Subject: Navigation satellite, five a year

Dear colleagues,

Our agency runs a satellite navigation service, and its older satellites are wearing out. We need a solar-powered navigation satellite for a 12-hour orbit at 20,200 km, five a year, each to work for ten years.

It broadcasts clock-timed signals to the whole visible Earth at 1,575.42, 1,227.6 and 1,176.45 MHz. It also carries a UHF crosslink (250 to 290 MHz) and a receiver for radio bursts near 95 MHz. All units run on 28 V. We need at least 2,500 W from the new solar array in full Sun. The body must turn about its Earth line at 0.1 degrees a second, even with one attitude actuator failed. Unit mounting faces must stay below 50 °C.

The launcher sets these limits:
- launch mass up to 2,000 kg
- everything inside a 3.75 m circle at launch
- a flange with 48 M8 bolts on a 1,392 mm circle; the release band and springs stay on the launcher's side
- 2 g sideways on the whole satellite, 20 g on anything attached to it

The launch site loads 145 kg of hydrazine and pressurises the tank to 22 bar. Filling and arming must be possible with the satellite standing on the launcher.

We aim for 45 million euros a satellite without launch, with no more than 4 million of that for structure, mechanisms and antennas. We will trade some mass for price as long as the launcher's limit holds.

We understand that you have machining, sheet metal, welding, moulding, printing and clean assembly in house. Foundries, forges, composite and plating firms, electronics assemblers and the usual space equipment suppliers work for you outside.

Please send us a layout with its reasons, and tell us plainly where it is weak.

Regards,
Space segment office

## Design

## What the launcher and the orbit ask

At 2,000 kg, 2 g sideways is 39 kN. With the centre of mass at mid-body, 1.385 m above the separation flange, that gives 54 kN m there. The worst of 48 bolts at 696 mm radius takes 2 × 54 / (48 × 0.696) = 3.2 kN.

From 20,200 km the Earth fills only 14 degrees each side of the Earth line. The antennas stay on the Earth while the array follows the Sun, so body and array must turn separately.

## Choosing the layout

| Question | Option | Result |
|---|---|---|
| Array | Cells on the body | Even three walls lit at once face the Sun with only 8.8 m²; at 214 W/m² that gives 1.9 kW. Too little |
| | One wing of six panels | Sunlight on 13.3 m², 7.9 m off centre, twists the body with about 0.5 mN m whenever it is lit |
| | **Two wings of three** | Same area, balanced |
| Launch load path | Through the outer walls | Walls stand about 1 m out, the bolts 0.7 m; the aft deck would bend |
| | **Central tube** | 635 mm radius, 61 mm inside the bolt circle |
| Tubes and skins | Carbon | Lighter, but needs moulds and cures for five sets a year |
| | **Aluminium** | Heavier; cut from stock, which suits the price aim |
| Long antennas | Fixed | The lowest dipole tip is 3.16 m below the centre; the launch circle allows 1.875 m |
| | **Folding** | Fits, at the cost of hinges and releases |

The body is 2,490 × 2,030 × 2,240 mm. Its walls are 25 mm honeycomb sandwich with 0.4 mm skins, or 0.8 mm on the two side walls, which carry batteries and transmitters. The tube is 3 mm thick. At the four 200 mm hand holes of its aft half it sees a nominal 16 MPa at 2 g; peaks at the holes' edges and buckling are still to be worked out.

## Materials and processes at five a year

Dedicated tooling stays simple: spinning mandrels, drill jigs, pads for the blankets and a few rotomoulds.

| Pieces | Material | Process and what it asks |
|---|---|---|
| Wall skins | 6061 | Laser; cut holes centre the potted inserts |
| Cleats, hoops | 6061 angle | Sawn or rolled, jig-drilled |
| Central barrels | 6061 | Rolled, one welded seam |
| Launcher ring, dishes | 5052 | Spun; even thickness |
| Folded covers, raised radiators | 5052 | Laser, brake |
| Tank | Titanium grade 2 | Spun domes, welded |
| Hinge leaves, drive boxes | 6061 | Milled |
| Masts, booms | 6061 tube | Sawn |
| Large antenna formers | PA6 | Rotomoulded; wide screw holes let it shrink |
| Elbows, saddles, rod rests | PA12 | Sintered |
| Dipoles | Phosphor bronze tube | Sawn, soldered |
| Flywheels | 304 | Turned, then balanced |

## Wings that open once and turn for ten years

Each panel carries 95 V, 5 A of cells, so six give 2,850 W. A wing's 15 A crosses two slip rings a pole, rated 10 A each. The drive has no end stops.

- **Wing drive:** a stepper and a 100:1 strain-wave gear, together rated 30 N m. A wing of about 10 kg m² needs 0.2 N m to reach 1 degree a second in one second. Two 50 × 66 bearings, 44 mm apart, carry an estimated 300 N m of tilt, against 240 at launch.
- **Root hinge:** two springs give 9.4 N m folded and 4.3 open. A 250 N m s/rad damper holds it to about 2 degrees a second.
- **Panel hinges:** six springs a line give 5.6 N m folded and 1.6 open. The middle hinge locates the line; the outer two float 2 mm along their pins, so neighbouring panels can differ in temperature.
- **Launch ties:** four a wing at 4 kN make 16 kN. About 50 kg at 20 g pulls 9.8 kN.

## Antennas

Twelve helices stand on the Earth deck. Their turns are 233 mm round, or 0.91 to 1.22 wavelengths across the three signals, which suits an end-firing helix. An inner ring of four and an outer ring of eight shape the beam.

Three larger helices serve the crosslink, one of them on a folding arm. Two booms, each with six bays of crossed dipoles, listen for bursts; the driven pair is 1.53 m long, close to half a wave at 95 MHz. Each mast and the arm has one root spring, which still gives 2.1 N m when open. The dipole rods fold on tape springs.

## Turning the body

With the wings open, inertia about the Earth line is about 3,900 kg m², so 0.1 degrees a second needs 7 N m s. Each flywheel has 0.118 kg m² and stores 74 N m s at 6,000 rpm.

Four wheels are canted 35 degrees: two lean along the Earth line, two across it. Any three still span all axes. One leaning wheel gives 74 × sin 35° = 42 N m s. At 0.075 N m it supplies 0.043 N m about the line and reaches the rate in under three minutes. Magnetic torque rods and sixteen thrusters unload the wheels.

## Propellant and heat

The 245-litre tank sits inside the tube. With 145 litres of hydrazine, 100 litres of gas remain, and pressure falls from 22 to about 9 bar as it empties. Dome stress is 2.2 × 361.5 / (2 × 3) = 133 MPa; beside the girth ring it rises to an estimated 150 MPa.

At 40 °C a surface of emissivity 0.8 sheds 436 W/m². The far wall's 855 W needs 2.0 m²; its plates have 2.3 m². Heat pipes spread the load. Top and bottom radiators carry mirror tiles because the Sun reaches them.

## Bought units and cables

Clocks, transmitters, batteries, computers, valves, motors, bearings and cells are bought. Every actuator reaches both computers. Bundles cross between walls through connectors behind hatches. Coax crosses each mast root close to its pivot.

## Assembly and service

1. Join the aft deck, the tube's aft half and its webs, then lower in the tank. The last pipe welds are made through the hand holes.
2. Add the tube's fore half and the Earth deck, then the equipped top and bottom.
3. Fit fixed antennas and masts while both sides are open.
4. Close with the side walls, then add covers, side antenna and wings.

Side walls unscrew for repair. Fill valves and arming plug stand outside the launcher ring, behind a cover that is refitted once the satellite is armed.

## Check against the brief

| Target | Verdict |
|---|---|
| Five a year | To be tested on the first build |
| 2,000 kg | Met on the 1,630 kg budget. Aluminium may bring it to 1,795 kg (pieces 1,540, harness 110, fuel 145); to be weighed |
| 3.75 m circle | Met: 3.56 m, set by the stowed side antenna's nose, √(1.47² + 1.00²) = 1.78 m out |
| Launcher flange | Met: 48 holes on 1,392 mm; band and springs are left to the launcher's adapter |
| 2 g and 20 g | Not shown: the tube's peaks and buckling and the side antenna's tie must be settled first, then all of it tested |
| 2,500 W, 28 V | Met: 2,850 W new, regulated to 28 V |
| 0.1 degrees a second, one actuator failed | Met: 42 N m s against 7 |
| Signals, crosslink, burst receiver | To be tested on an antenna range |
| Below 50 °C | To be tested; warmest wall estimate 44 °C, with aged mirrors. The further rise under each unit is to be worked out |
| 145 kg at 22 bar | Volume met; proof at 33 bar to be tested |
| Filling and arming on the launcher | To be tested: valves and plug stand outside the ring, but about 0.2 m behind the near wall's aft radiator. Hands that reached round its edge would couple a hydrazine line by feel, so the radiator has an opening of 900 × 195 mm. It spans valves and plug with over 0.1 m to spare at each end, and is free toward the launcher, for both hands and a clear view. Its cover comes off with six screws. Gloved hands and couplings are still to be tried in it |
| Ten years | Not met on power: 1,950 W aged against 1,990 W of loads. The rest to be tested |
| Price aims | Not costed; aluminium stock and few tools serve them |

Weak spots, all still open, and what they need:
- An open wing weighs over 1,700 N m on its bearings, so on the ground it opens only on a weight-relief rig.
- The side antenna, about 19.5 kg with its arm, pulls up to 3.8 kN at 20 g on a 4 kN tie. That is too close for an estimated mass: it needs a stronger tie, drawn tighter within the release unit's 5 kN, or a lighter antenna.
- The forward antenna rocks at an estimated 22 Hz. Please tell us the lowest frequency the launcher allows; if it is higher, the nylon former must be stiffened first, as it bends far more easily than the aluminium truss.
- At 6,000 rpm the wheels need 26.6 V for their 0.1 N m peak, which leaves only 1.4 V for losses in fuses, cables and drivers. If those add up to more, the top speed must come down.
- The driver cards use commercial parts, whose radiation life is unproven. They need a ten-year dose test, and hardened parts where they fail it.
- The loads draw 71 A, or 1,990 W; an aged array may give only 1,950 W. The panels are full, so before release they need more efficient cells, sized for loads, battery charging and losses in the tenth year, and slip rings and diode boxes checked for the higher current. Triple-junction cells could do it, but each gives over twice the voltage, so strings and ratings have to be worked out together.

The model doesn't have that change yet: its panels still carry the 2,850 W array's cells.

design.py (build123d, millimetres) builds the pieces and their assembly, and ends with product, the parts list, where each made piece names the folder of its shop programs. Its other words: bodies: what moves as one, the first standing still; joins: how the copies of a body hold; joints: a tree, each at 0 in the pose drawn; stops: copies that meet at the end of a range; couples: gears, screws, belts and cables; springs: their two ends; cables: drawn only; order: each copy with the way it comes from, and how far; show: about six seconds of the product at work; stands: false if it is held, hung or bolted down; yearly: how many are made in a year; spec: the ratings, loads, sizes and flows of such a product; drives: what moves each axis; balances: it walks, flies, swims or balances. Part 1 of 6:

FILE: design.py
"""+x points to Earth, y runs along the wings."""
import math
import random
from collections import defaultdict
from contextlib import contextmanager
from functools import cache

from build123d import *


# ---- Bus
BUS_L, BUS_W, BUS_H = 2490, 2030, 2240
ALTITUDE = 3157.3  # the bus's centre above the lowest dipole's tip
WALL, SKIN, SIDE_SKIN = 25, 0.4, 0.8
SKIN_SEAM, SPLICE_W = 850, 60  # a side skin is two sheets that meet at this height, above the units, on a bonded splice sunk in the core
DECK_DOUBLER = (-60, -385, 2)  # both skins of the Earth deck are backed from its corner to this x and y, under the two long antennas
BUSH_SINK, BUSH_BORE = 8, {5: 5.8, 8: 10}  # counterbore of a potted bush; its bore, ISO 273 coarse
# A bare core holds no pitch. Its inserts, spools and bushes are potted once the wall is bonded: each goes in through a cut hole in the skin, which centres it.
INSERT_HOLE, BUSH_HOLE = {4: 11.5, 5: 11.5, 6: 12.7, 8: 17.5}, {5: 14.3, 8: 21.5}  # by screw size, as for NAS1836 and NAS1834
CLEAT_LEG, CLEAT_T, CLEAT_ROW, CLEAT_END = 50, 8, 28, 40
CLEAT_SCREWS = 6  # in each leg
CLEAT_LENGTH = {"Long": 2330, "Upright": 2080, "Cross": 1870}
TUBE_R, TUBE_T, BARREL_L = 635, 3, 1219
HOOP_LEG, HOOP_T, HOOP_PCR, HOOP_SCREWS = 50, 8, 602, 12
HOOP_FIRST = 3.75  # degrees from a hoop's ends, which only butt, so that it spreads to its barrel's bore as it is riveted
HOOP_RIVETS, HOOP_ROWS = 12, ((13, 7.5), (37, 22.5))  # height and first angle of each row
BARREL_SEAM, HAND_HOLE, HAND_Z, HAND_ANGLE = 45, 200, 250, 20  # the closing welds lie behind the hand holes
LAUNCH_SCREWS = 48  # in each flange of the launcher ring, for 2 g sideways
BUS_VENT, BUS_VENTS = 120, [(-1055, z) for z in (-250, -110, 110, 250)]  # under the aft radiators
BOND, LEAD_IN, PAINT = 0.1, 0.5, 0.04  # glue line; chamfer at the mouth of a seat; a coat
WEB_FLANGE, WEB_T, WEB_ROW, WEB_ROOT, WEB_NOTCH = 36, 2, 22, 220, 210  # webs tie the middle of each wall to the tube; the harness passes their notches
WEBS = {"Far": ("Side web", 0), "Top": ("Web", 90), "Near": ("Side web", 180), "Bottom": ("Web", 270)}
WEB_RIVETS, WEB_DECK_SCREWS, WEB_WALL_SCREWS = range(85, 1136, 150), (50, 120, 190), range(-360, 361, 120)  # from its deck; from the tube; from its middle
NUT_STRIP = (760, 20, 8)
HATCH, HATCH_AT, HATCH_COVER, HATCH_SCREWS = (150, 280), (1075, 680), (180, 300, 1.5), (75, 130)  # in top and bottom, at each harness connector
PIPE_D, PIPE_WALL, PIPE_BORE, PIPE_BEND, PIPE_LEVEL, PIPE_SOCKET = 6, 0.5, 5, 25, 80, 10
PORT_D, CABLE_PORT_ANGLE, HEATER_PORT_ANGLE, PIPE_BUSH = 12.1, 282, 258, (6.2, 12, 8, 18, 1.5)  # ways through the central tube; a bush's bore, shank and collar
TANK_R, TANK_T, TANK_PORT = 360, 3, 20  # 245 litres, 22 bar when full, proof 33
DIAPHRAGM_R, DIAPHRAGM_T, BEAD_T = TANK_R - 1, 2, 2.4  # it lies on the outlet dome when the tank is empty; its bead is squeezed to 2
CLAMP_RING, CLAMP_PCR, CLAMP_SCREWS = (336, 349, 5), 342.5, 24  # inner radius, outer radius, thickness; clear of the girth welds
GIRTH_R, GIRTH_T, GIRTH_PCR, GIRTH_SCREWS = 420, 12, 406, 8
GIRTH_COLLAR, COLLAR_T = 45, 8  # a thick land each side of the ring, on the dome's mid-line: 150 MPa at 22 bar; it keeps the closing weld's heat off the diaphragm
TANK_WASHER = (6.4, 18, 3)  # keeps the tank's heat from its deck
TANK_DECK = (390, 617, 12)  # inner radius, outer radius, thickness
VALVE_D, VALVE_H, VALVE_PCR = 110, 110, 68
FILL_D, FILL_L, SERVICE_PCR, ARMING_AT = 20, 55, 22, (780, 110)  # fill valves and arming plug stand outside the launcher ring
UMBILICALS = [(698, a) for a in (-11.25, 11.25)]  # radius and angle in the launcher ring's flange
GAS_ANGLE, FILL_ANGLE, FEED_ANGLE, LINE_R, CLIP_Z = HAND_ANGLE, 360 - HAND_ANGLE, 180 - HAND_ANGLE, 560, 420  # feed and gas lines loop out to the tube, and give as the tank moves
HEAT_PIPE_W, HEAT_PIPE_L = 20, {"Heat pipe": 2100, "Cross heat pipe": 1750}  # each runs under its units and behind their radiator
HEAT_PIPE_ROWS, CROSS_PIPES = (470, 630, -643), {"Top": (-915, -575, -315, 200, 900), "Bottom": (-915, -400, -150, 290, 530)}

# ---- Outside of the bus
INSULATION_T, BLANKET_T, BLANKET_AFT = 3, 0.5, -935
HEM = 5  # the flanges of covers end this far from the wall, clear of its blanket
CREASE_RINGS, CREASE_PITCH, CREASE_H = (250, 400, 590, 800, 1020, 1260, 1500, 1750), 52, 10
# Heat to shed, and what each wall's radiators shed at 40 C: near 300 and 390 W without its service cover, far 855 and 1150, top 280 and 580, bottom 510 and 620 in full Sun; the blankets lose 310.
# The side walls stay edge-on to the Sun, and are painted. Top and bottom bear mirrors: emissivity 0.8, absorptance 0.15; aged to 0.2, the bottom runs at 44 C.
MIRROR_T, MIRROR_HOLE = 0.2, 12
WINDOW_SIZE = {"Square": (400, 420, 3), "Notched": (400, 420, 3), "Wide": (715, 420, 3), "Payload": (2060, 880, 2), "Crosslink": (1300, 1540, 1)}
WINDOWS = {  # x, y and turn on their wall
    "Near": [("Square", -360, 665, 0), ("Notched", -360, -675, 0), ("Wide", 812, -675, 0)],
    "Far": [("Payload", 130, -590, 0), ("Square", -360, 675, 0), ("Wide", 812, 675, 0)],
    "Top": [("Square", -915, 280, 0), ("Wide", 200, 400, 90), ("Square", 900, 280, 0)],
    "Bottom": [("Crosslink", 180, -110, 0), ("Square", -915, -260, 0), ("Square", -915, 260, 0)]}
HUB_R, HUB_H, HUB_COLLAR, CAP_T = 190, 32, (195, 235, 2), 1
HUB_PCR, AFT_CAP_PCR, AFT_PLATE_BORE = 207, 177, 300
SHADE_X, SHADE_STEP, SHADE_HALF, SHADE_LIP, SHADE_T, SHADE_GAP = (-1445, -940), -1282, (875, 665), 40, 3, 15
SHADE_SCREWS = [(-1220, z) for z in range(-640, 641, 320)]  # standoffs along the wall's aft edge, under the plate's centre of mass
SERVICE_EDGE, SERVICE_HALF, SERVICE_COVER = -1250, 450, (-1227, 478)  # the near plate is open aft of this x, over fill valves and arming plug; half the opening's length; its cover's fore edge and half length
SERVICE_SCREWS = [(-1237, z) for z in range(-465, 466, 310)] + [(-1400, z) for z in (-465, 465)]
HEAT_BAR, HEAT_BAR_X, HEAT_BAR_SCREWS = (40, 1320), -970, (-550, -200, 200, 550)  # from the heat pipes' ends to an aft radiator
CORNER_SIDE, CORNER_AFT, CORNER_H, CORNER_GAP, COVER_T = 305, 435, 450, 30, 2
CORNER_SCREWS = ((250, -150), (250, 150))  # from the corner, along it
RADIATORS = {"Top": (-445, 0, 480, 1940), "Bottom": (330, 835, 1230, 290)}  # centre and size on their wall
RADIATOR_GAP, RADIATOR_INSET = 60, 70
BRIDGE, BRIDGE_SCREWS = (1150, 20, 4), range(-520, 521, 260)  # length, width and wall of the tubes from heat pipes to raised radiators
BRIDGES = {"Top": [(x - RADIATORS["Top"][0], 0, 90) for x in CROSS_PIPES["Top"][1:3]], "Bottom": [(0, -45, 0)]}
# The ring's flange bolts to the separation ring of the launcher's adapter, which has the band and the springs.
LAUNCH_RING, LAUNCH_T, LAUNCH_PCR = [(490, 0), (636, 0), (658, 132), (712, 132)], 8, 696
AFT_PLATE_R, AFT_PLATE_T, AFT_CAP = 575, 1.5, [(10, 0), (150, 0), (165, 40), (185, 40)]
POD_AT, POD_SIZE = (460, 765), (150, 340, 122)
POD_FEET, POD_POSTS, POD_LEAD = (45, 140), 110, 75
DISC_R, DISC_BACK, DISC_FRONT, DISC_PAD, DISC_PCR = 185, 35, 24, 65, 35
PATCH, PATCH_THREAD, RADOME_T = (100, 20), 14, 1.5  # an S-band patch stands on each dish, and radiates through its nylon cap
STAND_H, STAND_TOP, STAND_FOOT, STAND_TOE, STAND_T = 315, (85, 45), (190, 125), 225, 3  # half span and half width
STAND_SCREWS = (211, 100)
DISCS = [("Bottom", -740, -630), ("Bottom", -740, 630), ("Aft", -100, 940)]  # the aft one stands 48 outside the launcher ring's flange
DOME_R, DOME_H, DOME_FOOT, DOME_BORE, DOME_PCR, SUN_EYE = 65, 150, 40, 22, 27, (30, 25)
DOME_X, DOME_Y, FINE_SENSOR_X = (-965, -765, 690), -915, -95
SUN_SENSORS = [("Aft", 800, 450), ("Earth", 800, -300), ("Bottom", 1040, -250), ("Near", 1040, 900), ("Far", 1040, 250)]  # with the domes they see the whole sky
TELESCOPE, TELESCOPE_PCR = (90, 340), 56
TELESCOPES = [("Earth sensor", 700, 1030), ("Earth sensor", 900, 1030), ("Dosimeter", -900, -1030)]  # the Earth sensors see the whole limb from the corner opposite the long antennas

# ---- Fixed antennas
NAV_RINGS = ((160, 4, 45), (440, 8, 22.5))  # radius, count, first angle
NAV_D, NAV_WALL, NAV_L, NAV_WIRE, NAV_PITCH, NAV_TURNS = 70, 2, 600, 4, 55, 10
NAV_BASE_R, NAV_BASE_T, NAV_PCR, NAV_START = 70, 5, 58, 25
FORWARD_AT, UHF_AT = (-700, -880), (-300, -790)
TRUSS_L, TRUSS_TUBE, TRUSS_PCR, TRUSS_R, TRUSS_T = 655, 80, 120, 175, 8
TRUSS_SCREWS, BACKING_RING = (155, 12), (135, 164, 12)  # radius and count of the bolts through the deck; inner radius, outer radius and thickness of the ring behind it
FORMER_WALL = 3
FORWARD_WALL = 5  # the forward former carries the command antenna on its tip
FORWARD_FORMER = [(0, 0), (165, 0, 10), (165, 275), (118, 565), (57, 1060, 10), (0, 1060)]
UHF_FORMER = [(0, 0), (165, 0, 10), (165, 540), (100, 760, 20), (0, 770)]
SMALL_TAPE, SMALL_TAPE_START = (165, 200, 60, 360), 42  # radius, pitch, width, degrees
FORMER_HOLE, FORMER_VENT_PCR = 16, 140  # feed and vent
FORMER_PLAY, RIVET_NUT = 7.5, (7, 8)  # the screws that hold a former slide in wide holes as the nylon shrinks; a nut's diameter, and its length behind the floor
FORMER_SCREWS, SIDE_FORMER_SCREWS = (148, 16), (160, 8)  # close to the wall, which takes their pull: radius and angle within a pair, one pair between two tubes; radius and count
TAPE_T = 0.5
TIP_L, POINT_L, POINT_SPIGOT = 330, 130, (74, 12)
COMMAND_HELIX, TIP_BORE, GROUND_DISC = (2, 21.9, 30, 5), (46, 180), (94, 1)  # S band, inside the tip: wire, radius, pitch, turns

# ---- Side arm
ARM_AT, ARM_LEAN, ARM_L = (-560, -600), 12, 1412
ARM_COVER, ARM_COVER_AT = (135, 250, 127), (-625, -642)
ARM_COVER_SCREWS = [(-16, -90), (-16, 90)]
SIDE_ANTENNA_AT = (-175, -1340, -2093)
CONE, CONE_T = [(6, 0), (178, 0), (308, 455)], 1.5
DOUBLER_R, DOUBLER_T = 170, 6  # on the cone's floor
SIDE_TAPE, SIDE_TAPE_START = (200, 515, 100, 310), 145
FOOT_T, FOOT_SCREWS = 40, (-30, 0, 30)
CRADLE_AT, CRADLE_T, CRADLE_ARC, CRADLE_TOE, CRADLE_SCREWS = 480, 20, (-65, 30), 20, (45, 68, 300, 323)  # under the stowed antenna's centre of mass
TIE_D, BOOM_TIE_D = 4, 3  # aramid; the ties of wings and side antenna are drawn to 4 kN, the booms' to 1.5, so that nothing lifts at 20 g
CRADLE_RELEASE = (70, 60)  # where the tie round the antenna is cut: across it and along it
SPRING_CAN = (35, 30)  # the disc springs that keep that tie taut
STUD_HOLE, STUD_H, STUD_FLANK = (16, 15), 4, 31  # a cone on the bulkhead nests in a drill's point in the cradle, and holds the antenna along its axis; it leaves at 34 degrees
STUD_SEAT, STUD_PROUD = 18, 0.7  # that drill is wider than the cone, so that the cone rises clear of the seat's brushed rim
STAY_X, STAY_HEAD, STAY_SCREWS = 220, (30, 80), (-20, 20)  # a stay takes that load to the wall; its head's depth and height, and its screws above and below the cone
STAY_TOE, STAY_TOE_SCREWS = (215, 250, 327), (265, 290, 315)  # heel, instep and tip, from the cradle
SIDE_R, SPIGOT_R, SPIGOT_L = 199.9, 190, 40
BULKHEAD_BORE, BULKHEAD_LAP = 165, 30  # cradle and tie bear on a solid ring, into which the closed ends of former and nose are bonded
SIDE_FORMER = [(0, DOUBLER_T), (179.6, DOUBLER_T, 10), (SIDE_R, 77), (SIDE_R, CRADLE_AT - SPIGOT_L), (SPIGOT_R, CRADLE_AT, 8), (0, CRADLE_AT)]
NOSE_AT = CRADLE_AT + CRADLE_T
NOSE_FORMER = [(0, NOSE_AT), (SPIGOT_R, NOSE_AT, 8), (SIDE_R, NOSE_AT + SPIGOT_L), (SIDE_R, 1535), (122, 1685, 12), (0, 1700)]
BANDS = {"Side": (NOSE_FORMER[3:5], 1630, 1672), "Forward": (FORWARD_FORMER[2:4], 470, 540), "UHF": (UHF_FORMER[2:4], 610, 660)}

# ---- Masts
MAST_D, MAST_WALL = 65, 1.5
MAST_AT, MAST_LEAN, MAST_L, MAST_RISE = (478, 1035), 20, 1475, 85
BALL_R, BALL_WALL, BALL_SOCKET, BALL_SEAT = 75, 8, 4, 36
BOOMS = {"Root": (50, BALL_SEAT, 760), "Middle": (45, 700, 1620), "Tip": (40, 1560, 2290)}
BOOM_WALL, BOOM_HOLE, TUBE_CAP_L, VENT = 2.4, 12, 6, 3
BAYS = [(190, 810), (550, 765), (980, 715), (1410, 665), (1840, 620), (2270, 570)]  # station, half length
DIPOLE_D, DIPOLE_STAGGER, DIPOLE_HUB = 10, 7, (5, 36)
DIPOLE_CENTRE, DIPOLE_SPRING, DIPOLE_GRIP, DIPOLE_FOLD = 90, (0.035, 40, 6.5), 13, 90  # each rod folds along the boom on a tape-spring hinge that snaps straight: its wall (0.49 % strain folded), its slot's length and width
DIPOLE_SKEW = -3  # the hinges are clocked so that each rod folds past the next bay and the saddles' feet; the last bay folds back
RESTS = {"Root": (250, 610), "Middle": (1040, 1470), "Tip": (2210, 1900)}  # for launch each rod is laced into two rests or more; a kind has the notches of its second station
REST_T, REST_COLLAR, REST_NOTCH, LACE_D, CUTTER = 8, (5, 20), 12, 1.5, (20, 14, 22)
SADDLES, SADDLE_REACH, SADDLE_WALL, SADDLE_TOP = {"Root": 370, "Tip": 1700}, 150, 6, 20  # the boom's hold-down feet, clear of the folding rods
SADDLE_ARM, SADDLE_ARM_W = (-26, 12), 36  # below and above the boom's axis, between two folded rods; along the boom, for the launch's twist

# ---- Wings: x across, y outward from the wall, z toward the Sun
WING_Z, WING_TILT = -105, 25
ROOT_Y, YOKE_Y, PANEL_PITCH, PANEL_W, PANEL_CORE, PANEL_GAP = 115, 1235, 1870, 1590, 25, 6
CELL, CELL_PITCH, CELL_COUNT, CELL_TAB = (184, 58, 0.4), (198, 70), (8, 26), 2
CUPS, CUP_D, CUP_BORE, CUP_GAP = (396, 500), 12, 6, 1  # hold-down points, turned from cold-drawn bar, whose gaps the ties draw shut
CUP_CONE, FOOT_CONE, CONE_ANGLE = (11, 2.5), (27, 5), 35  # diameter and height of the nesting cones that take the launch shear; they part freely up to a friction of 0.7
HOLD_FOOT, FOOT_FLANGE, FOOT_SOCKET, TENSIONER_L = (30, 3, 140), (150, 2.5), 35, 40  # a foot's diameter, wall and length
FOOT_CORE = 200  # dense core is spliced in over this diameter at each foot, for the foot's moment at launch
YOKE_WALL, YOKE_FACE_T = 1.5, 0.8
YOKE_ARM, YOKE_ARM_X, YOKE_ARM_END = 60, 45, 710
STRUT_W, STRUT_Y, STRUT_ANGLE, SPINE_W, SPINE_Y, CROSSBAR_W = 100, 645, 50, 30, 600, 40
YOKE_PLATE = (300, 175, 600, 1)  # width, from, to, thickness
ROD_D, ROD_WALL, ROD_POST = 28, 1.5, (10, 95)
RODS = {  # panel, start across and along it, slant, length, posts; parted so that each rides on one panel
    "Inner rail": (0, 835, -235, 0, 1167, (30, 1100)), "Middle rail": (1, 835, -932, 0, 1864, (70, 1794)), "Outer rail": (2, 835, -932, 0, 1007, (70, 800)),
    "Long brace": (1, -925, -1155, -4.3, 1525, (1150, 1480)), "Short brace": (2, -811, -165, 6.5, 245, (25, 170))}
WING_LEAD_X = 260

# ---- Hinges: x along the pin, y toward the moving link, z the side it folds to
HINGE_X, HINGE_L, HINGE_RISE, HINGE_BUSH_D = (-535, 0, 535), 330, 11, 12  # the leaves of a line are bonded in a jig, on one mandrel
HINGE_PIN, HINGE_PIN_SEAT = (9.97, 10.03, 75), 10  # journal e7 for a wrapped bush, head s6, length; pressed in from outside until the ram meets the ear
LEAF_W, LEAF_SHOWN, EAR_T, EAR_BACK, EAR_R, LUG_T, LUG_R, END_PLAY = 40, 28, 15, 26, 9, 10, 19, 0.3
LOCATE_PLAY, FLOAT_PLAY, PANEL_NOTCH = 0.5, 2, HINGE_L + 4  # the middle hinge locates a line; the outer two float along their pins, so that its panels may be 110 K apart
LEAF_POCKET, LEAF_RIB = (250, 20, 22), 80
LATCH_R, LATCH_PIN, LATCH_HOLE, LATCH_TRAVEL = 14, 5, 5.5, 5
PANEL_SPRING = (2, 7.5, 2.5, 16, 24, 6, 70)  # wire, coil radius, pitch, turns, leg, droop, preload angle
PANEL_SPRING_INSET = 35  # its middle from the ear
ROOT_SPRING, LEG_HOLE, LEG_EYE, HARNESS_WAY = (3.5, 13.5, 4, 11, 42, 0, 75), 3.7, 8, 14
ROOT_L, ROOT_PLATE, ROOT_RISE, ROOT_EAR_R, ROOT_LUG_T, ROOT_LUG_R, ROOT_LATCH_R = 390, 12, 31, 18, 15, 28, 22
ROOT_PIN, PIN_SEAT, ROOT_BUSH_D = (19.95, 20.04, 90), 20, 23  # e7 and s6 likewise; wrapped bushes are sold oversize for an H7 seat
ROOT_BAR, ROOT_SPIGOT, ROOT_SPRING_X = (32, 50, 20), 25, (-158, 113)
DAMPER_X, DAMPER_FEET, DAMPER_PRONG, DAMPER_PRONGS = 78, 26, 6, (1, 12)
VANE_D, VANE_L, VANE_FOOT = 20, 30, 3  # the small dampers
VANE_SCREWS, PIVOT_DAMPER_SCREWS = [(8, 18), (22, 18)], [(-12, 20), (9, 20)]
PIVOT_LEVER = (18.5, 22.5, 41)  # from, to along the pin; length
PIVOT_BASE, PIVOT_EAR_T, PIVOT_WEB, PIVOT_HALF, PIVOT_SPRING_X = 72, 12, 15, 28, -57
PIVOT_SWITCH_Z, PIVOT_RISE = -14, {"Mast": MAST_RISE, "Arm": PIVOT_BASE}
STOW_ANGLE = {"Mast": 100, "Arm": 75}  # the booms lie along top and bottom, the side antenna beside the folded wing, inside a 4 m fairing's 3750
FITTING = (36, 46, 106)  # collar from, to, end of spigot
PIVOT_FLANGE, PIVOT_SCREWS = 46, [(y, z) for y in (-36, 8) for z in (-38, 38)]

# ---- Wing drive: z outward from the wall
DRIVE_OPENING, DRIVE_PCR, DRIVE_FLANGE_T, OUTPUT_PCR, CASE_PCR = 130, 80, 8, 45, 47.5  # 8 M6 on 160, 6 M6 on 90
OUTPUT_Z, BEARING_Z, CASE_Z, RESOLVER_Z, SLIP_Z, HALL_Z, LEAD_Z = 72, (-2, 42), (-5, -172), (-40, -20), (-146, -96), -53, -76  # the slip ring's leads leave its end face
SHAFT_END, GEAR_Z, MOTOR_Z, SHAFT_BORE = -151, -172.3, -192, (25, -92)
NUT_THREAD, NUT_H, NUT_PIN, NUT_PIN_R, THREAD_RELIEF = (48, 1.5), 12, 3, 27, (45.5, -4.65, -1.5)
CASE_PORT, LEAD_PORT, DRIVER_WAY, MAGNET = 20, 16, 10, (5, 3)
GEAR_OD, GEAR_W, GEAR_PCR, GEAR_PD, GEAR_CUP, GEAR_BOSS, GEAR_BOSS_PCR, GEAR_HUB = 70, 7.5, 31, 50.8, 21.3, 4.3, 12, 12.2  # size 20 cup set
NEMA_SIDE, NEMA_HOLES, NEMA_PILOT = 56, 47.14, 38.1  # NEMA 23
EDGE = -0.5  # as a corner's third number: a chamfer
DRIVE_HOUSING = [(33, -5, EDGE), (64.8, -5, EDGE), (64.8, 0), (90, 0, EDGE), (90, 8, EDGE), (40, 8, 2), (40, 56, EDGE), (31, 56), (31, 50), (33, 50)]
DRIVE_CASE = [(31, -2), (32.95, -2, -0.3), (32.95, -5), (55, -5, EDGE), (55, -172, EDGE), (40.02, -172, EDGE), (40.02, -20), (31, -20)]
DRIVE_SHAFT = [(0, -154), (7.99, -154, EDGE), (7.99, -151), (16, -151), (16, -148), (19.98, -148, EDGE), (19.98, -20), (24, -20, -1), (24, -1.5), (24.995, -1.5, -0.3),
               (24.995, 50), (27.5, 50), (27.5, 51), (30.5, 51), (30.5, 60), (55, 60, EDGE), (55, 72, EDGE), (19.98, 72), (19.98, 75, EDGE), (0, 75)]
MOTOR_MOUNT = [(19.08, -192, EDGE), (55, -192, EDGE), (55, -172), (39.99, -172), (39.99, -169, EDGE), (35.01, -169, EDGE), (35.01, -179.8), (26, -179.8), (26, -186), (19.08, -186)]
LOCK_NUT = [(24, 0), (30, 0, EDGE), (30, 11), (27.5, 11), (27.5, NUT_H), (24, NUT_H)]
SPACER_RINGS = {"Inner": (25.05, 27.5), "Outer": (30.7, 32.95)}
SPACER_L = BEARING_Z[1] - BEARING_Z[0] - 8  # faced to suit each pair of bearings

# ---- Reaction wheel
WHEEL_CANT, WHEEL_SEAT, WHEEL_PCR, WHEEL_COVER_PCR, WHEEL_HUB_PCR, WHEEL_SOCKET_X, WHEEL_CARD_Y = 35, 245, 38, 181, 22, -110, 88
WHEEL_FLOOR, WHEEL_BEARING_Z, WHEEL_STATOR_Z, WHEEL_WEB = 10, (26, 54), 9, (76, 80)  # the rotor's centre of mass, at 52, lies between the bearings
WHEEL_STACK, RETAINER, RETAINER_PCR, WHEEL_LEAD, WHEEL_VENT = 62, (12, 25, 4), 20, (5, 20), (0, -115, 0)
WHEEL_BORE, WHEEL_TOWER = 28, WHEEL_STACK - 0.3  # JS6; the outer rings stand 0.06 to 0.3 proud, so that the retainer clamps them
WHEEL_SPACERS = {"Inner": (6.05, 8), "Outer": (12, 13.95)}  # faced as a pair, so that the bearings keep their ground-in preload
HUB_SEAL, HUB_SEAL_DEPTH, COVER_SEAL, SEAL_GROOVE = (52, 2), 1.5, (342, 3), (4, 2.3)  # O-rings against dust, squeezed 25 and 23 %; the air leaves by a filter vent
WHEEL_BASE = [(25.03, HUB_SEAL_DEPTH, -0.3), (28, HUB_SEAL_DEPTH), (28, 0), (187, 0, EDGE), (187, WHEEL_FLOOR, EDGE), (45, WHEEL_FLOOR, 2), (45, 28, EDGE), (25, 28, 2),
              (25, WHEEL_TOWER, EDGE), (WHEEL_BORE / 2, WHEEL_TOWER, EDGE), (WHEEL_BORE / 2, 26), (12, 26), (12, 23), (24.2, 23), (24.2, 17), (25.03, 17)]
WHEEL_SHAFT_END = 8  # 1 short of the hub's face, so that the washer clamps the inner rings at every tolerance
WHEEL_SHAFT = [(0, WHEEL_SHAFT_END), (5.995, WHEEL_SHAFT_END, EDGE), (5.995, WHEEL_STACK), (8, WHEEL_STACK), (8, 70, 1), (29, 70, EDGE), (29, 76, EDGE), (14.98, 76), (14.98, 80, EDGE), (0, 80)]
ROTOR_HUB = [(6.015, 7, -0.3), (12.98, 7, EDGE), (12.98, 19), (14.5, 19), (14.5, 21), (8, 21), (8, 26), (6.015, 26, -0.3)]
FLYWHEEL = [(15, 76, EDGE), (147, 76, 2), (147, 16, EDGE), (159, 16, EDGE), (159, 56, EDGE), (150, 56, 2), (150, 80, EDGE), (15, 80)]
FLYWHEEL_HOLES = (35, 95, 8)  # the spots that are drilled in the rim to balance it on its spindle to G1 are left out
WHEEL_COVER, WHEEL_COVER_T, WHEEL_COVER_SCREWS = [(0, 0), (164, 0), (165, 80), (187, 80)], 1.5, 12
RAMP_FOOT, RAMP_TOP, RAMP_HEEL, RAMP_TOE, RAMP_W, RAMP_T = -200, 110, 170, 50, 160, 4
RAMP_CHEEK, CHEEK_FOOT, CHEEK_PORT = (85, 340), 36, (50, -55, 50)  # from, to along the slope; a hand hole's size, x and z; with its cheeks the first mode lies near 120 Hz
CHEEK_STRIP, CHEEK_STRIP_AT, CHEEK_SCREWS = (170, 20, 8), (-32, 113), (-75, 0, 75)  # under the wheel's centre of mass, clear of the heat pipes
WHEEL_OUTER_SCREWS = (90, 62)  # beside the cheeks
RAMP_SCREWS = [(x, y) for x in (-232, 202) for y in (-60, 60)]
WHEELS = [("Top", -340, -380, 90), ("Top", 340, -380, -90), ("Bottom", -420, 330, 0), ("Bottom", 760, 330, 180)]

# ---- Electrics
CARD, CARD_HOLES, CARD_RISE = (90, 64, 1.6), (40, 27), 8
HEAT_PAD, HEAT_PAD_Y = (54, 48, 8.5), 5  # under a driver card's bridges and regulator
DRIVER_PLUGS = {"supply": (-38, 0), "motor": (38, 0), "sensors": (0, -26)}
FUSE_PLUGS = {"supply": (-38, 8), "inhibit": (-38, -10), "wheel": (36, 15), "driver": (36, 5)}
BOX, BOX_WALL, BOX_FLOOR, BOX_CORNER, BOX_LID_T, BOX_THREADS = (340, 190, 56), 5, 5, 24, 3, (8, 11)
BOX_CARDS, BOX_CARD_Y = (114, 38), 15  # fuse card and driver card; the main channel lies one side of the middle, the backup the other
BOX_SOCKETS = {"supply": 130, "wheel": 101, "motor": 72, "sensors": 43, "computer": 14}
UNIT_FOOT, UNIT_FOOT_T, SOCKET_Z, SOCKET_PITCH, PLUG_L = 20, 6, 40, 21, 35
LOOM_X, BREAK_Y, BREAK, BREAK_SCREWS = 1120, 880, (76, 40, 60), (-30, 30)  # bundles cross from wall to wall at this x, each through a connector
DECK_LEAD_Y = 800  # leads join that bundle inboard of the connectors
UNITS = {  # length, width, height, kg, sockets, what it is
    "Transmitter": (600, 400, 220, 45, 3, "L-band GaAs transmitter, redundant pair, 28 V 300 W"),
    "Navigation unit": (500, 380, 250, 42, 7, "navigation data unit, 28 V 120 W"),
    "Synthesiser": (280, 300, 200, 18, 5, "frequency synthesiser 10.23 MHz, 28 V 40 W"),
    "Combiner": (450, 300, 200, 18, 4, "L-band cavity triplexer"),
    "Rubidium clock": (220, 145, 150, 6.15, 2, "rubidium frequency standard, 4.8 litres, 28 V 40 W"),
    "Caesium clock": (400, 200, 160, 13, 2, "caesium frequency standard, 28 V 30 W"),
    "Crosslink unit": (600, 380, 240, 46, 6, "UHF crosslink transponder, 28 V 250 W"),
    "Detector processor": (600, 380, 240, 46, 6, "burst detector processor, 28 V 150 W"),
    "Battery": (760, 400, 270, 85, 1, "nickel-hydrogen battery, 24 pressure cells, 30 V 80 Ah, with fuse, bypass diodes and thermistors"),
    "Regulator": (500, 380, 240, 35, 10, "power regulator and charger, 95 V array to 28 V 100 A"),
    "Distributor": (700, 300, 220, 32, 58, "power distributor 28 V 100 A with fuses, firing circuits and unswitched survival outlets"),
    "Computer": (440, 300, 200, 24, 38, "flight computer with diode-coupled valve and torquer drivers and cold-spare inputs, 28 V 60 W"),
    "Transponder": (260, 260, 160, 12, 5, "S-band transponder, 28 V 40 W"),
    "Gyro pack": (200, 200, 150, 7, 3, "three-axis gyro pack, 28 V 25 W")}
UNIT_SCREWS = {  # at each end and along each side; an insert carries 4.7 kg at most, 0.93 kN at 20 g
    "Battery": (3, 6), "Distributor": (4, 0), "Computer": (3, 0), **dict.fromkeys(("Transmitter", "Navigation unit", "Crosslink unit", "Detector processor", "Regulator"), (3, 2))}
UNIT_SEATS = {
    "Near": [("Battery", -560, 550), ("Battery", 560, 550), ("Regulator", -370, -500), ("Distributor", 710, -560)],
    "Far": [("Transmitter", -760, -550), ("Transmitter", 0, -550), ("Transmitter", 760, -550), ("Synthesiser", -895, 560), ("Navigation unit", -370, 500), ("Combiner", 700, 560)],
    "Top": [("Rubidium clock", -920, 330), ("Rubidium clock", -640, 330), ("Caesium clock", -260, 350), ("Computer", 270, 380), ("Computer", 800, 380)],
    "Bottom": [("Transponder", -915, 330), ("Transponder", -915, -330), ("Crosslink unit", -350, -400), ("Detector processor", 400, -400), ("Gyro pack", 20, 300), ("Gyro pack", 310, 300)]}
BOX_AT = (97, -480)
TORQUER, TORQUER_FEET, TORQUERS = (40, 700), (35, 250), [("Top", 0, -560, 0), ("Top", 780, -560, 0), ("Bottom", 200, 640, 90)]
RELEASE_D, RELEASE_PCR, RELEASE_FLANGE_T, CABLE_HOLE, SLEEVE_PLAY = 40, 36, 4, 12, 0.5

# ---- Heaters, each with two circuits and a thermostat for each
FOIL_T, THERMOSTAT, LINE_HEATER_D, WELD_ROOM = 0.5, (14, 8), 8, 15
TANK_HEATER = (40, 50)  # degrees from a dome's pole
BAND_HEATERS, BAND_WRAP = {"Valve heater": (VALVE_D, 20, 65), "Fill valve heater": (FILL_D, 14, 44)}, 170  # on this diameter, from, to; degrees round it
FLAT_HEATERS = {"Battery heater": (340, 70, 195, 51), "Payload heater": (400, 110, 80, 140)}  # length, width, and middle on a unit's front
HEATED = {"Battery": "Battery heater", **dict.fromkeys(("Transmitter", "Crosslink unit", "Detector processor"), "Payload heater")}  # they stand in for a payload that is off
HEATER_LOOM, HEATER_SPLICE = (300, 120), 540  # radius and height of the leads in the central tube; the radius at which they meet

UP = (Align.CENTER, Align.CENTER, Align.MIN)
PITCH = {3: 0.5, 4: 0.7, 5: 0.8, 6: 1, 8: 1.25}
CLEAR = {3: 3.4, 4: 4.5, 5: 5.5, 6: 6.6, 8: 9}
RIVET_HOLE, FINE_PITCH, SOCKET_THREAD = 5.1, 1, (16, 1.5)  # rivet 5; M8x1 of latches and switches; M16x1.5 of panel sockets
HEAD = {3: (5.5, 2.5), 4: (7, 3), 5: (8.5, 4), 6: (10, 5), 8: (13, 6)}  # ISO 4762: head, key
PLUS_X, PLUS_Y, PLUS_Z, MINUS_X, MINUS_Y, MINUS_Z = (1, 0, 0), (0, 1, 0), (0, 0, 1), (-1, 0, 0), (0, -1, 0), (0, 0, -1)
INNER_L, INNER_W, INNER_H = BUS_L - 2 * WALL, BUS_W - 2 * WALL, BUS_H - 2 * WALL
WALL_SIZE = {"Near": (BUS_L, BUS_H), "Far": (BUS_L, BUS_H), "Top": (BUS_L, INNER_W), "Bottom": (BUS_L, INNER_W), "Aft": (INNER_W, INNER_H), "Earth": (INNER_W, INNER_H)}
UPWARD = {"Near": 1, "Far": -1}  # which way a side wall's own y runs
WALL_HOLES = defaultdict(list)  # wall: kind, diameter or a slot's width and length, x, y
OPENINGS = defaultdict(list)  # wall: x, y, and a diameter or width and height, left bare by the blanket


# ======== Sketches and features

def sin(a):
    return math.sin(math.radians(a))


def cos(a):
    return math.cos(math.radians(a))


def tan(a):
    return math.tan(math.radians(a))


def circle(r, count, z=0, first=0):
    return [(r * cos(first + 360 * k / count), r * sin(first + 360 * k / count), z) for k in range(count)]


def corners(x, y, z=0):
    return [(-x, -y, z), (x, -y, z), (x, y, z), (-x, y, z)]


def outline(points):
    """A closed sketch; a corner's third number is its radius or, if negative, its chamfer."""
    flat = [p[:2] for p in points]
    if sum(a[0] * b[1] - a[1] * b[0] for a, b in zip(flat, flat[1:] + flat[:1])) < 0:
        flat.reverse()
    with BuildSketch() as sketch:
        Polygon(*flat, align=None)
        for x, y, size in (p for p in points if len(p) == 3):
            corner = sketch.vertices().sort_by_distance((x, y, 0))[0]
            if size > 0:
                fillet(corner, size)
            else:
                chamfer(corner, -size)
    return sketch.sketch


def strip(line, t, r):
    """The corners of a sheet of thickness t that lies to the right of a line, bent with inner radius r."""
    ways = [(Vector(b) - Vector(a)).normalized() for a, b in zip(line, line[1:])]
    near, far = [], []
    for point, a, b in zip(line, ways[:1] + ways, ways + ways[-1:]):
        out = Vector(a.Y + b.Y, -a.X - b.X) * (t / (1 + a.dot(b)))
        turn = a.cross(b).Z
        radii = ((), ()) if abs(turn) < 1e-6 else ((r,), (r + t,)) if turn > 0 else ((r + t,), (r,))
        near.append((*point, *radii[0]))
        far.append((point[0] + out.X, point[1] + out.Y, *radii[1]))
    return near + far[::-1]


def block(x, y, z, mode=Mode.ADD):
    with Locations((sum(x) / 2, sum(y) / 2, sum(z) / 2)):
        Box(abs(x[1] - x[0]), abs(y[1] - y[0]), abs(z[1] - z[0]), mode=mode)


def span(size):
    return -size / 2, size / 2


def boss(d, length, feet=((0, 0, 0),), way=PLUS_Z, mode=Mode.ADD):
    with Locations(*[Plane(origin=foot, z_dir=way).location for foot in feet]):
        Cylinder(d / 2, length, align=UP, mode=mode)


def bore(d, depth, mouths=((0, 0, 0),), way=PLUS_Z):
    boss(d, depth, mouths, way, Mode.SUBTRACT)


def seat_hole(d, depth, mouth, way):
    bore(d, depth, [mouth], way)
    with Locations(Plane(origin=mouth, z_dir=way).location):
        Cone(d / 2 + LEAD_IN, d / 2 - LEAD_IN, 2 * LEAD_IN, align=UP, mode=Mode.SUBTRACT)


def pierce(size, depth, mouths):
    """Round holes, or slots if the size is a width and a length."""
    if not isinstance(size, tuple):
        return bore(size, depth, mouths)
    extrude([Pos(mouth) * slot(*size) for mouth in mouths], depth, mode=Mode.SUBTRACT)


def slot(width, length):
    with BuildSketch() as sketch:
        SlotOverall(length, width, rotation=90)
    return sketch.sketch.face()


def blind_hole(d, depth, mouths, way=PLUS_Z):
    bore(d, depth, mouths, way)
    with Locations(*[Plane(origin=mouth, z_dir=way).offset(depth).location for mouth in mouths]):
        Cone(d / 2, 0, 0.3 * d, align=UP, mode=Mode.SUBTRACT)


def blind_thread(m, depth, mouths, way=PLUS_Z):
    bore(m, depth, mouths, way)
    bore(m - PITCH[m], depth + 3 * PITCH[m], mouths, way)


def spin(profile, mode=Mode.ADD):
    revolve(Plane.XZ * outline(profile), Axis.Z, mode=mode)


def across(sketch, x0, x1, mode=Mode.ADD):
    """Extrudes a sketch drawn in y and z from x0 to x1."""
    extrude(Plane.YZ.offset(min(x0, x1)) * sketch, abs(x1 - x0), dir=PLUS_X, mode=mode)


def turned(profile):
    with BuildPart() as part:
        spin(profile)
    return part.part


def ring_section(inner, outer, start, end):
    return outline([(inner, start), (outer, start), (outer, end), (inner, end)])


def tube(d, wall, length, start=0):
    with BuildPart() as part:
        revolve(Plane.XZ * ring_section(d / 2 - wall, d / 2, start, start + length), Axis.Z)
    return part.part


def channel(width, height, t):
    return outline(strip([(width / 2, height), (width / 2, 0), (-width / 2, 0), (-width / 2, height)], t, t))


def tray(length, width, height, t):
    """A sheet on z = 0 with four flanges folded up."""
    with BuildPart() as part:
        extrude(Plane.XZ * channel(length, height, t), width / 2 - 3 * t, both=True)
        extrude(Plane.YZ * channel(width, height, t), length / 2 - 3 * t, both=True)
    return part.part


# ======== Structure

def skin_t(wall):
    return SIDE_SKIN if wall in UPWARD else SKIN


def heat_pipes(wall):
    """The kind of heat pipe in a wall, and the place of each."""
    if wall in UPWARD:
        return "Heat pipe", [Pos(0, UPWARD[wall] * row) * Rot(0, 0, 90) for row in HEAT_PIPE_ROWS]
    return "Cross heat pipe", [Pos(x, 0) for x in CROSS_PIPES.get(wall, ())]


def potting_hole(kind, d):  # the flange that fills it flush with the skin is left out
    return {"insert": INSERT_HOLE, "bush": BUSH_HOLE, "spool": {CLEAR[m]: hole for m, hole in INSERT_HOLE.items()}}[kind][d]


def pierced_sheet(wall, along, up, t, sleeve_play=0):
    """A part of a wall's face, with the holes that lie in it."""
    sizes = defaultdict(list)
    for kind, d, x, y in WALL_HOLES[wall]:
        if min(along) < x < max(along) and min(up) < y < max(up):
            sizes[potting_hole(kind, d) if kind != "hole" else d + sleeve_play if d == CABLE_HOLE else d].append((x, y, 0))
    with BuildPart() as sheet:
        block(along, up, (0, t))
        for d, mouths in sizes.items():
            pierce(d, t, mouths)
    return sheet.part


@cache
def make_wall_skin(wall, sheet=""):
    along, (low, high) = map(span, WALL_SIZE[wall])
    up = {"": (low, high), "main": (low, SKIN_SEAM), "edge": (SKIN_SEAM, high)}[sheet]
    return pierced_sheet(wall, along, [UPWARD.get(wall, 1) * y for y in up], skin_t(wall))


INLAYS = {  # what lies in a rebate of the core under each skin: its span in x and y, and its thickness
    "Earth": ((-INNER_W / 2, DECK_DOUBLER[0]), (-INNER_H / 2, DECK_DOUBLER[1]), DECK_DOUBLER[2]),
    **{wall: (span(BUS_L), [up * SKIN_SEAM + y for y in span(SPLICE_W)], SIDE_SKIN) for wall, up in UPWARD.items()}}


@cache
def make_skin_splice():
    with BuildPart() as splice:
        Box(BUS_L, SPLICE_W, SIDE_SKIN, align=UP)
    return splice.part


@cache
def make_deck_doubler():
    return pierced_sheet("Earth", *INLAYS["Earth"], SLEEVE_PLAY)


@cache
def make_wall_core(wall):
    length, width = WALL_SIZE[wall]
    thick, sizes, (pipe, places) = WALL - 2 * skin_t(wall), defaultdict(list), heat_pipes(wall)
    for kind, d, x, y in WALL_HOLES[wall]:
        sizes[kind, d].append((x, y, 0))
    with BuildPart() as core:
        Box(length, width, thick, align=UP)
        for (kind, d), mouths in sizes.items():
            pierce(BUSH_BORE[d] if kind == "bush" else d, thick, mouths)
            if kind == "bush":
                bore(HEAD[d][0] + 2, BUSH_SINK, [(x, y, thick) for x, y, _ in mouths], MINUS_Z)
        for at in places:
            extrude(at * slot(HEAT_PIPE_W + 2 * BOND, HEAT_PIPE_L[pipe] + HEAT_PIPE_W + 2 * BOND), thick, mode=Mode.SUBTRACT)
        if wall in INLAYS:
            (x0, x1), (y0, y1), t = INLAYS[wall]
            for z in (0, thick - t):
                block((x0 - LEAD_IN, x1 + LEAD_IN), (y0 - LEAD_IN, y1 + LEAD_IN), (z, z + t), Mode.SUBTRACT)
    return core.part


@cache
def make_heat_pipe(wall):
    with BuildPart() as pipe:
        Box(HEAT_PIPE_W, HEAT_PIPE_L[heat_pipes(wall)[0]], WALL - 2 * skin_t(wall), align=UP)
    return pipe.part


def cleat_stations(kind):
    reach = CLEAT_LENGTH[kind] / 2 - CLEAT_END
    return [round(-reach + 2 * reach * k / (CLEAT_SCREWS - 1)) for k in range(CLEAT_SCREWS)]


@cache
def make_cleat(kind):
    leg, t = CLEAT_LEG, CLEAT_T
    with BuildPart() as cleat:
        across(outline([(0, 0), (leg, 0), (leg, t), (t, t), (t, leg), (0, leg)]), *span(CLEAT_LENGTH[kind]))
        bore(5, t, [(x, CLEAT_ROW, 0) for x in cleat_stations(kind)])
        bore(5, t, [(x, 0, CLEAT_ROW) for x in cleat_stations(kind)], PLUS_Y)
    return cleat.part


HOOP_R = TUBE_R - TUBE_T - BOND
MID_HOOP_Z = INNER_L / 2 - HOOP_LEG / 2  # from the aft deck
HOOP = [(HOOP_R - HOOP_LEG, 0), (HOOP_R, 0), (HOOP_R, HOOP_LEG), (HOOP_R - HOOP_T, HOOP_LEG), (HOOP_R - HOOP_T, HOOP_T), (HOOP_R - HOOP_LEG, HOOP_T)]
POD_ANGLE, POD_R = math.degrees(math.atan2(POD_AT[1], POD_AT[0])), math.hypot(*POD_AT)


def four_ways(angle):
    return angle, 180 - angle, 180 + angle, 360 - angle


def rivet_row(z, first):
    return [(first + 360 * k / HOOP_RIVETS, z, RIVET_HOLE) for k in range(HOOP_RIVETS)]


def radial_holes(holes, r, depth):
    for angle, z, d in holes:
        bore(d, depth, circle(r, 1, z, angle), (-cos(angle), -sin(angle), 0))


HOOP_GRIP = TUBE_T + BOND + HOOP_T
END_RIVETS, MIDDLE_RIVETS = rivet_row(*HOOP_ROWS[0]) + rivet_row(*HOOP_ROWS[1]), rivet_row(MID_HOOP_Z + HOOP_ROWS[0][0], HOOP_ROWS[0][1])
PORT_ANGLES = (*four_ways(POD_ANGLE), GAS_ANGLE, FILL_ANGLE, CABLE_PORT_ANGLE, HEATER_PORT_ANGLE)
TUBE_HOLES = [(a, PIPE_LEVEL, PORT_D) for a in PORT_ANGLES] + [(a, z, RIVET_HOLE) for _, a in WEBS.values() for z in WEB_RIVETS] + END_RIVETS + MIDDLE_RIVETS
BARREL_HOLES = [(a - BARREL_SEAM, z, d) for a, z, d in TUBE_HOLES]
HAND_HOLES = [((a - BARREL_SEAM) % 360, HAND_Z, HAND_HOLE) for a in four_ways(HAND_ANGLE)]
HOOP_HOLES = [(a + HOOP_FIRST, z, d) for a, z, d in END_RIVETS]


@cache
def make_hoop():
    with BuildPart() as hoop:
        spin(HOOP)
        bore(8, HOOP_T, circle(HOOP_PCR, LAUNCH_SCREWS, first=HOOP_FIRST))
        radial_holes(HOOP_HOLES, HOOP_R + 1, HOOP_T + 2)
    return hoop.part


@cache
def make_barrel():
    with BuildPart() as barrel:
        add(tube(2 * TUBE_R, TUBE_T, BARREL_L))
        radial_holes(BARREL_HOLES + HAND_HOLES, TUBE_R + 1, 8 * TUBE_T)
    return barrel.part


WEB_W = {"Web": INNER_H / 2 - TUBE_R, "Side web": INNER_W / 2 - TUBE_R}
WEB_STATIONS = [(side * (INNER_L - BARREL_L) / 2 + x, 0) for side in (-1, 1) for x in WEB_WALL_SCREWS]  # on a wall


@cache
def make_web(kind):
    t, w, half = WEB_T, WEB_W[kind], BARREL_L / 2
    short, flange = half - WEB_NOTCH, outline(strip([(4 * t, 0), (0, 0), (0, WEB_FLANGE)], t, t))
    with BuildPart() as web:
        extrude(outline([(3 * t - half, 3 * t), (half, 3 * t), (half, WEB_ROOT), (short, WEB_ROOT, 20), (short, w - 3 * t), (-short, w - 3 * t), (-short, WEB_ROOT, 20), (3 * t - half, WEB_ROOT)]), t)
        across(flange, 3 * t - half, half)  # on the tube
        extrude(Plane((0, w, 0), MINUS_Y, MINUS_X) * flange, short, both=True)  # on the wall
        extrude(Plane((-half, WEB_ROOT, 0), PLUS_X, MINUS_Y) * flange, WEB_ROOT - 3 * t)  # on the deck
        bore(RIVET_HOLE, t, [(x - half, 0, WEB_ROW) for x in WEB_RIVETS], PLUS_Y)
        bore(CLEAR[5], t, [(x, w, WEB_ROW) for x in WEB_WALL_SCREWS], MINUS_Y)
        bore(CLEAR[5], t, [(-half, y, WEB_ROW) for y in WEB_DECK_SCREWS], PLUS_X)
    return web.part


@cache
def make_nut_strip(size=NUT_STRIP, stations=WEB_WALL_SCREWS):
    with BuildPart() as bar:
        Box(*size)
        with Locations(*[(x, 0) for x in stations]):
            Hole(5 / 2)
    return bar.part


@cache
def make_hatch_cover():
    with BuildPart() as cover:
        Box(*HATCH_COVER, align=UP)
        fillet(cover.edges().filter_by(Axis.Z), 10)
        bore(CLEAR[4], HATCH_COVER[2], corners(*HATCH_SCREWS))
    return cover.part


def spun(line, t):
    """The section of a sheet spun over a mandrel of that line."""
    return strip(line, t, 2 * t)


@cache
def make_launcher_ring():
    with BuildPart() as ring:
        spin(spun(LAUNCH_RING, LAUNCH_T))
        bore(CLEAR[8], LAUNCH_T, circle(HOOP_PCR, LAUNCH_SCREWS), MINUS_Z)
        bore(CLEAR[8], LAUNCH_T, circle(LAUNCH_PCR, LAUNCH_SCREWS, LAUNCH_RING[-1][1]), MINUS_Z)
        bore(SOCKET_THREAD[0], LAUNCH_T, [(r * cos(a), r * sin(a), LAUNCH_RING[-1][1]) for r, a in UMBILICALS], MINUS_Z)
    return ring.part


# ======== Propulsion

TANK_CROWN = 4  # degrees of flat round the port
TANK_DEPTH = round(TANK_R * cos(TANK_CROWN)) + 10


def tank_section():
    centre, outer = TANK_R * cos(TANK_CROWN), TANK_R + TANK_T
    with BuildSketch() as section:
        with BuildLine():
            Polyline((TANK_R, centre), (TANK_R, TANK_DEPTH), (outer, TANK_DEPTH), (outer, centre))
            crown = math.sqrt(outer ** 2 - (centre + TANK_T) ** 2)
            RadiusArc((outer, centre), (crown, -TANK_T), outer)
            Polyline((crown, -TANK_T), (TANK_PORT / 2, -TANK_T), (TANK_PORT / 2, 0), (TANK_R * sin(TANK_CROWN), 0))
            RadiusArc((TANK_R, centre), (TANK_R * sin(TANK_CROWN), 0), TANK_R)
        make_face()
    return section.sketch


@cache
def make_tank_dome():
    with BuildPart() as dome:
        revolve(Plane.XZ * tank_section(), Axis.Z)
    return dome.part


@cache
def make_girth_ring():
    with BuildPart() as ring:
        add(tube(2 * GIRTH_R, GIRTH_R - CLAMP_RING[0], GIRTH_T))
        blind_thread(4, 6.5, circle(CLAMP_PCR, CLAMP_SCREWS, GIRTH_T), MINUS_Z)
        bore(CLEAR[6], GIRTH_T, circle(GIRTH_PCR, GIRTH_SCREWS))
    return ring.part


@cache
def make_girth_collar():
    return tube(2 * TANK_R + TANK_T + COLLAR_T, COLLAR_T, GIRTH_COLLAR)

@cache
def make_diaphragm():
    centre, neck, t = TANK_R * cos(TANK_CROWN) - TANK_DEPTH - GIRTH_COLLAR, CLAMP_RING[0] - BOND, DIAPHRAGM_T
    low, high = (GIRTH_T + t / 2 + z for z in span(BEAD_T))
    outer, inner = ((neck - by, centre - math.sqrt((DIAPHRAGM_R - by) ** 2 - (neck - by) ** 2)) for by in (0, t))
    with BuildPart() as diaphragm:
        with BuildSketch(Plane.XZ):
            with BuildLine():
                Polyline(outer, (neck, low), (CLAMP_RING[1], low), (CLAMP_RING[1], high), (neck - t, high), inner)
                RadiusArc(inner, (0, centre - DIAPHRAGM_R + t), DIAPHRAGM_R - t)
                Line((0, centre - DIAPHRAGM_R + t), (0, centre - DIAPHRAGM_R))
                RadiusArc(outer, (0, centre - DIAPHRAGM_R), DIAPHRAGM_R)
            make_face()
        revolve(axis=Axis.Z)
        bore(CLEAR[4], BEAD_T, circle(CLAMP_PCR, CLAMP_SCREWS, low))
    return diaphragm.part


@cache
def make_clamp_ring():
    inner, outer, t = CLAMP_RING
    with BuildPart() as ring:
        add(tube(2 * outer, outer - inner, t))
        bore(CLEAR[4], t, circle(CLAMP_PCR, CLAMP_SCREWS))
    return ring.part


BOSS_L = 30
TANK_BOSS = [(0, -TANK_T), (TANK_PORT / 2 - BOND, -TANK_T), (TANK_PORT / 2 - BOND, 0), (17, 0), (17, 3), (5, 3, 2), (5, BOSS_L), (0, BOSS_L)]


@cache
def make_tank_boss():
    with BuildPart() as part:
        spin(TANK_BOSS)
        Hole(PIPE_BORE / 2)
        bore(PIPE_D + BOND, PIPE_SOCKET, [(0, 0, BOSS_L)], MINUS_Z)
    return part.part


def inlet_stub():
    boss(9, WALL + POD_STUB, way=MINUS_Z)
    bore(PIPE_D + BOND, PIPE_SOCKET, [(0, 0, -WALL - POD_STUB)])
    bore(PIPE_BORE, WALL + POD_STUB, way=MINUS_Z)


@cache
def make_fill_valve():
    with BuildPart() as valve:
        boss(FILL_D, FILL_L)  # with its sealing cap
        boss(2 * SERVICE_PCR + 14, UNIT_FOOT_T)
        inlet_stub()
        bore(CLEAR[5], UNIT_FOOT_T, circle(SERVICE_PCR, 2))
    return valve.part


@cache
def make_tank_deck():
    inner, outer, t = TANK_DECK
    with BuildPart() as deck:
        add(tube(2 * outer, outer - inner, t))
        bore(130, t, circle((inner + outer) / 2, HOOP_SCREWS))
        bore(CLEAR[8], t, circle(HOOP_PCR, HOOP_SCREWS, first=15))
        bore(6, t, circle(GIRTH_PCR, GIRTH_SCREWS))
        bore(PORT_D, t, circle(LINE_R, 1, first=GAS_ANGLE))
    return deck.part


DECK_Z = MID_HOOP_Z + HOOP_T + TANK_DECK[2]
GIRTH_Z = DECK_Z + TANK_WASHER[2]
OUTLET_Z, PIPE_RISE = GIRTH_Z - GIRTH_COLLAR - TANK_DEPTH - TANK_T - BOSS_L, 50
POD_STUB = 30  # a thruster module's inlet, above the aft deck
BRANCH = [(VALVE_D / 2 - PIPE_SOCKET, 0, PIPE_LEVEL), (POD_R, 0, PIPE_LEVEL), (POD_R, 0, POD_STUB - PIPE_SOCKET)]
GAS_PORT_Z = GIRTH_Z + GIRTH_T + GIRTH_COLLAR + TANK_DEPTH + TANK_T + BOSS_L
PIPES = {"Branch pipe": BRANCH,
         "Feed pipe": [(0, 0, OUTLET_Z + PIPE_SOCKET), (0, 0, OUTLET_Z - PIPE_RISE), (LINE_R, 0, OUTLET_Z - PIPE_RISE), (LINE_R, 0, HAND_Z + 0.5)],
         "Lower feed pipe": [(0, 0, VALVE_H - PIPE_SOCKET), (0, 0, VALVE_H + PIPE_RISE), (LINE_R, 0, VALVE_H + PIPE_RISE), (LINE_R, 0, HAND_Z - 0.5)],
         "Lower gas pipe": [(LINE_R + PIPE_SOCKET, 0, PIPE_LEVEL), *BRANCH[1:]],
         "Upper gas pipe": [(0, 0, GAS_PORT_Z - PIPE_SOCKET), (0, 0, GAS_PORT_Z + PIPE_RISE), (LINE_R, 0, GAS_PORT_Z + PIPE_RISE), (LINE_R, 0, PIPE_LEVEL + PIPE_SOCKET)]}


@cache
def make_weld_sleeve():
    with BuildPart() as sleeve:
        boss(9, 2 * PIPE_SOCKET)
        seat_hole(PIPE_D + BOND, 2 * PIPE_SOCKET, (0, 0, 2 * PIPE_SOCKET), MINUS_Z)
    return sleeve.part


@cache
def make_weld_elbow():
    with BuildPart() as elbow:
        Box(12, 12, 12)
        for way in map(Vector, (PLUS_X, PLUS_Z)):
            boss(9, 2 * PIPE_SOCKET, way=way)
        Box(6, 6, 6, mode=Mode.SUBTRACT)
        for way in map(Vector, (PLUS_X, PLUS_Z)):
            bore(PIPE_BORE, PIPE_SOCKET, way=way)
            seat_hole(PIPE_D + BOND, PIPE_SOCKET, way * 2 * PIPE_SOCKET, -way)
    return elbow.part


@cache
def make_pipe_bush():
    inner, outer, length, collar, t = PIPE_BUSH
    return turned([(inner / 2, -length), (outer / 2, -length, EDGE), (outer / 2, 0), (collar / 2, 0), (collar / 2, t), (inner / 2, t, EDGE)])


@cache
def make_pipe_guide():
    reach = HOOP_R - LINE_R
    with BuildPart() as guide:
        block((-7, reach), span(14), span(8))
        block((reach - 3, reach), span(20), span(30))
        seat_hole(PIPE_BUSH[0], 8, (0, 0, 4), MINUS_Z)
    return guide.part


def bent_tube(line, outer, inner):
    with BuildPart() as pipe:
        with BuildLine():
            if len(line) > 2:
                FilletPolyline(*line, radius=PIPE_BEND)
            else:
                Line(*line)
        with BuildSketch(Plane(origin=line[0], z_dir=Vector(line[1]) - Vector(line[0]))):
            Circle(outer / 2)
            Circle(inner / 2, mode=Mode.SUBTRACT)
        sweep()
    return pipe.part


@cache
def make_pipe(name):
    return bent_tube(PIPES[name], PIPE_D, PIPE_D - 2 * PIPE_WALL)


LINE_HEATERS = {  # each wetted run between welds, bushes and guides, and where its thermostats sit
    "Branch heater": ([(VALVE_D / 2 + WELD_ROOM, 0, PIPE_LEVEL), (TUBE_R - WELD_ROOM, 0, PIPE_LEVEL)], (HEATER_LOOM[0] + 80, 0, PIPE_LEVEL)),
    "Outer branch heater": ([(TUBE_R + WELD_ROOM, 0, PIPE_LEVEL), BRANCH[1], (POD_R, 0, POD_STUB + WELD_ROOM)], (TUBE_R + 100, 0, PIPE_LEVEL)),
    "Feed heater": ([(0, 0, OUTLET_Z - WELD_ROOM), *PIPES["Feed pipe"][1:3], (LINE_R, 0, CLIP_Z + WELD_ROOM)], (LINE_R, 0, CLIP_Z + 100)),
    "Riser heater": ([(LINE_R, 0, CLIP_Z - WELD_ROOM), (LINE_R, 0, HAND_Z + WELD_ROOM)], (LINE_R, 0, HAND_Z + 60)),
    "Lower feed heater": ([(0, 0, VALVE_H + WELD_ROOM), *PIPES["Lower feed pipe"][1:3], (LINE_R, 0, HAND_Z - 3 * WELD_ROOM)], (HEATER_LOOM[0] + 80, 0, VALVE_H + PIPE_RISE))}


@cache
def make_line_heater(name):
    line, (x, _, z) = LINE_HEATERS[name]
    with BuildPart() as heater:
        add(bent_tube(line, LINE_HEATER_D, PIPE_D + BOND))
        boss(*THERMOSTAT, [(x, LINE_HEATER_D / 2 - FOIL_T, z)], PLUS_Y)
    return heater.part


@cache
def make_band_heater(name):
    d, z0, z1 = BAND_HEATERS[name]
    with BuildPart() as heater:
        with BuildSketch(Plane.XZ.rotated((0, 0, 90 - BAND_WRAP / 2))):
            with Locations(((d + BOND + FOIL_T) / 2, (z0 + z1) / 2)):
                Rectangle(FOIL_T, z1 - z0)
        revolve(axis=Axis.Z, revolution_arc=BAND_WRAP)
        boss(*THERMOSTAT, [(0, (d + FOIL_T) / 2, (z0 + z1) / 2)], PLUS_Y)
    return heater.part


def over_dome(angle, height):
    r = TANK_R + TANK_T + height
    return r * sin(angle), 0, TANK_R * cos(TANK_CROWN) - r * cos(angle)


@cache
def make_tank_heater():
    middle = sum(TANK_HEATER) / 2
    under, over = ([over_dome(a, BOND + t)[::2] for a in (TANK_HEATER[0], middle, TANK_HEATER[1])] for t in (0, FOIL_T))
    with BuildPart() as heater:
        with BuildSketch(Plane.YZ):
            with BuildLine():
                for arc in (under, over):
                    ThreePointArc(*arc)
                for end in (0, -1):
                    Line(under[end], over[end])
            make_face()
        revolve(axis=Axis.Z)
        boss(*THERMOSTAT, [over_dome(middle, FOIL_T / 2)], (sin(middle), 0, -cos(middle)))
    return heater.part


@cache
def make_latch_valve():
    with BuildPart() as valve:
        boss(VALVE_D, VALVE_H)
        boss(2 * VALVE_PCR + 20, UNIT_FOOT_T)
        boss(16, VALVE_D / 2 + 20, [(0, 0, PIPE_LEVEL)], *circle(1, 1, first=CABLE_PORT_ANGLE))  # plug
        bore(CLEAR[5], UNIT_FOOT_T, circle(VALVE_PCR, 4, first=30))
        bore(PIPE_D + BOND, PIPE_SOCKET, [(0, 0, VALVE_H)], MINUS_Z)
        bore(PIPE_BORE, VALVE_H - PIPE_LEVEL, [(0, 0, VALVE_H)], MINUS_Z)
        bore(30, 20, [(0, 0, PIPE_LEVEL - 10)])
        for a in (*four_ways(POD_ANGLE), FILL_ANGLE):  # the fill line joins ahead of the valve's seats, which are left out
            bore(PIPE_BORE, VALVE_D / 2, circle(10, 1, PIPE_LEVEL, a), (cos(a), sin(a), 0))
            bore(PIPE_D + BOND, 2 * PIPE_SOCKET, circle(BRANCH[0][0], 1, PIPE_LEVEL, a), (cos(a), sin(a), 0))
    return valve.part


ROLL_CANT = 25  # one thruster leans outward
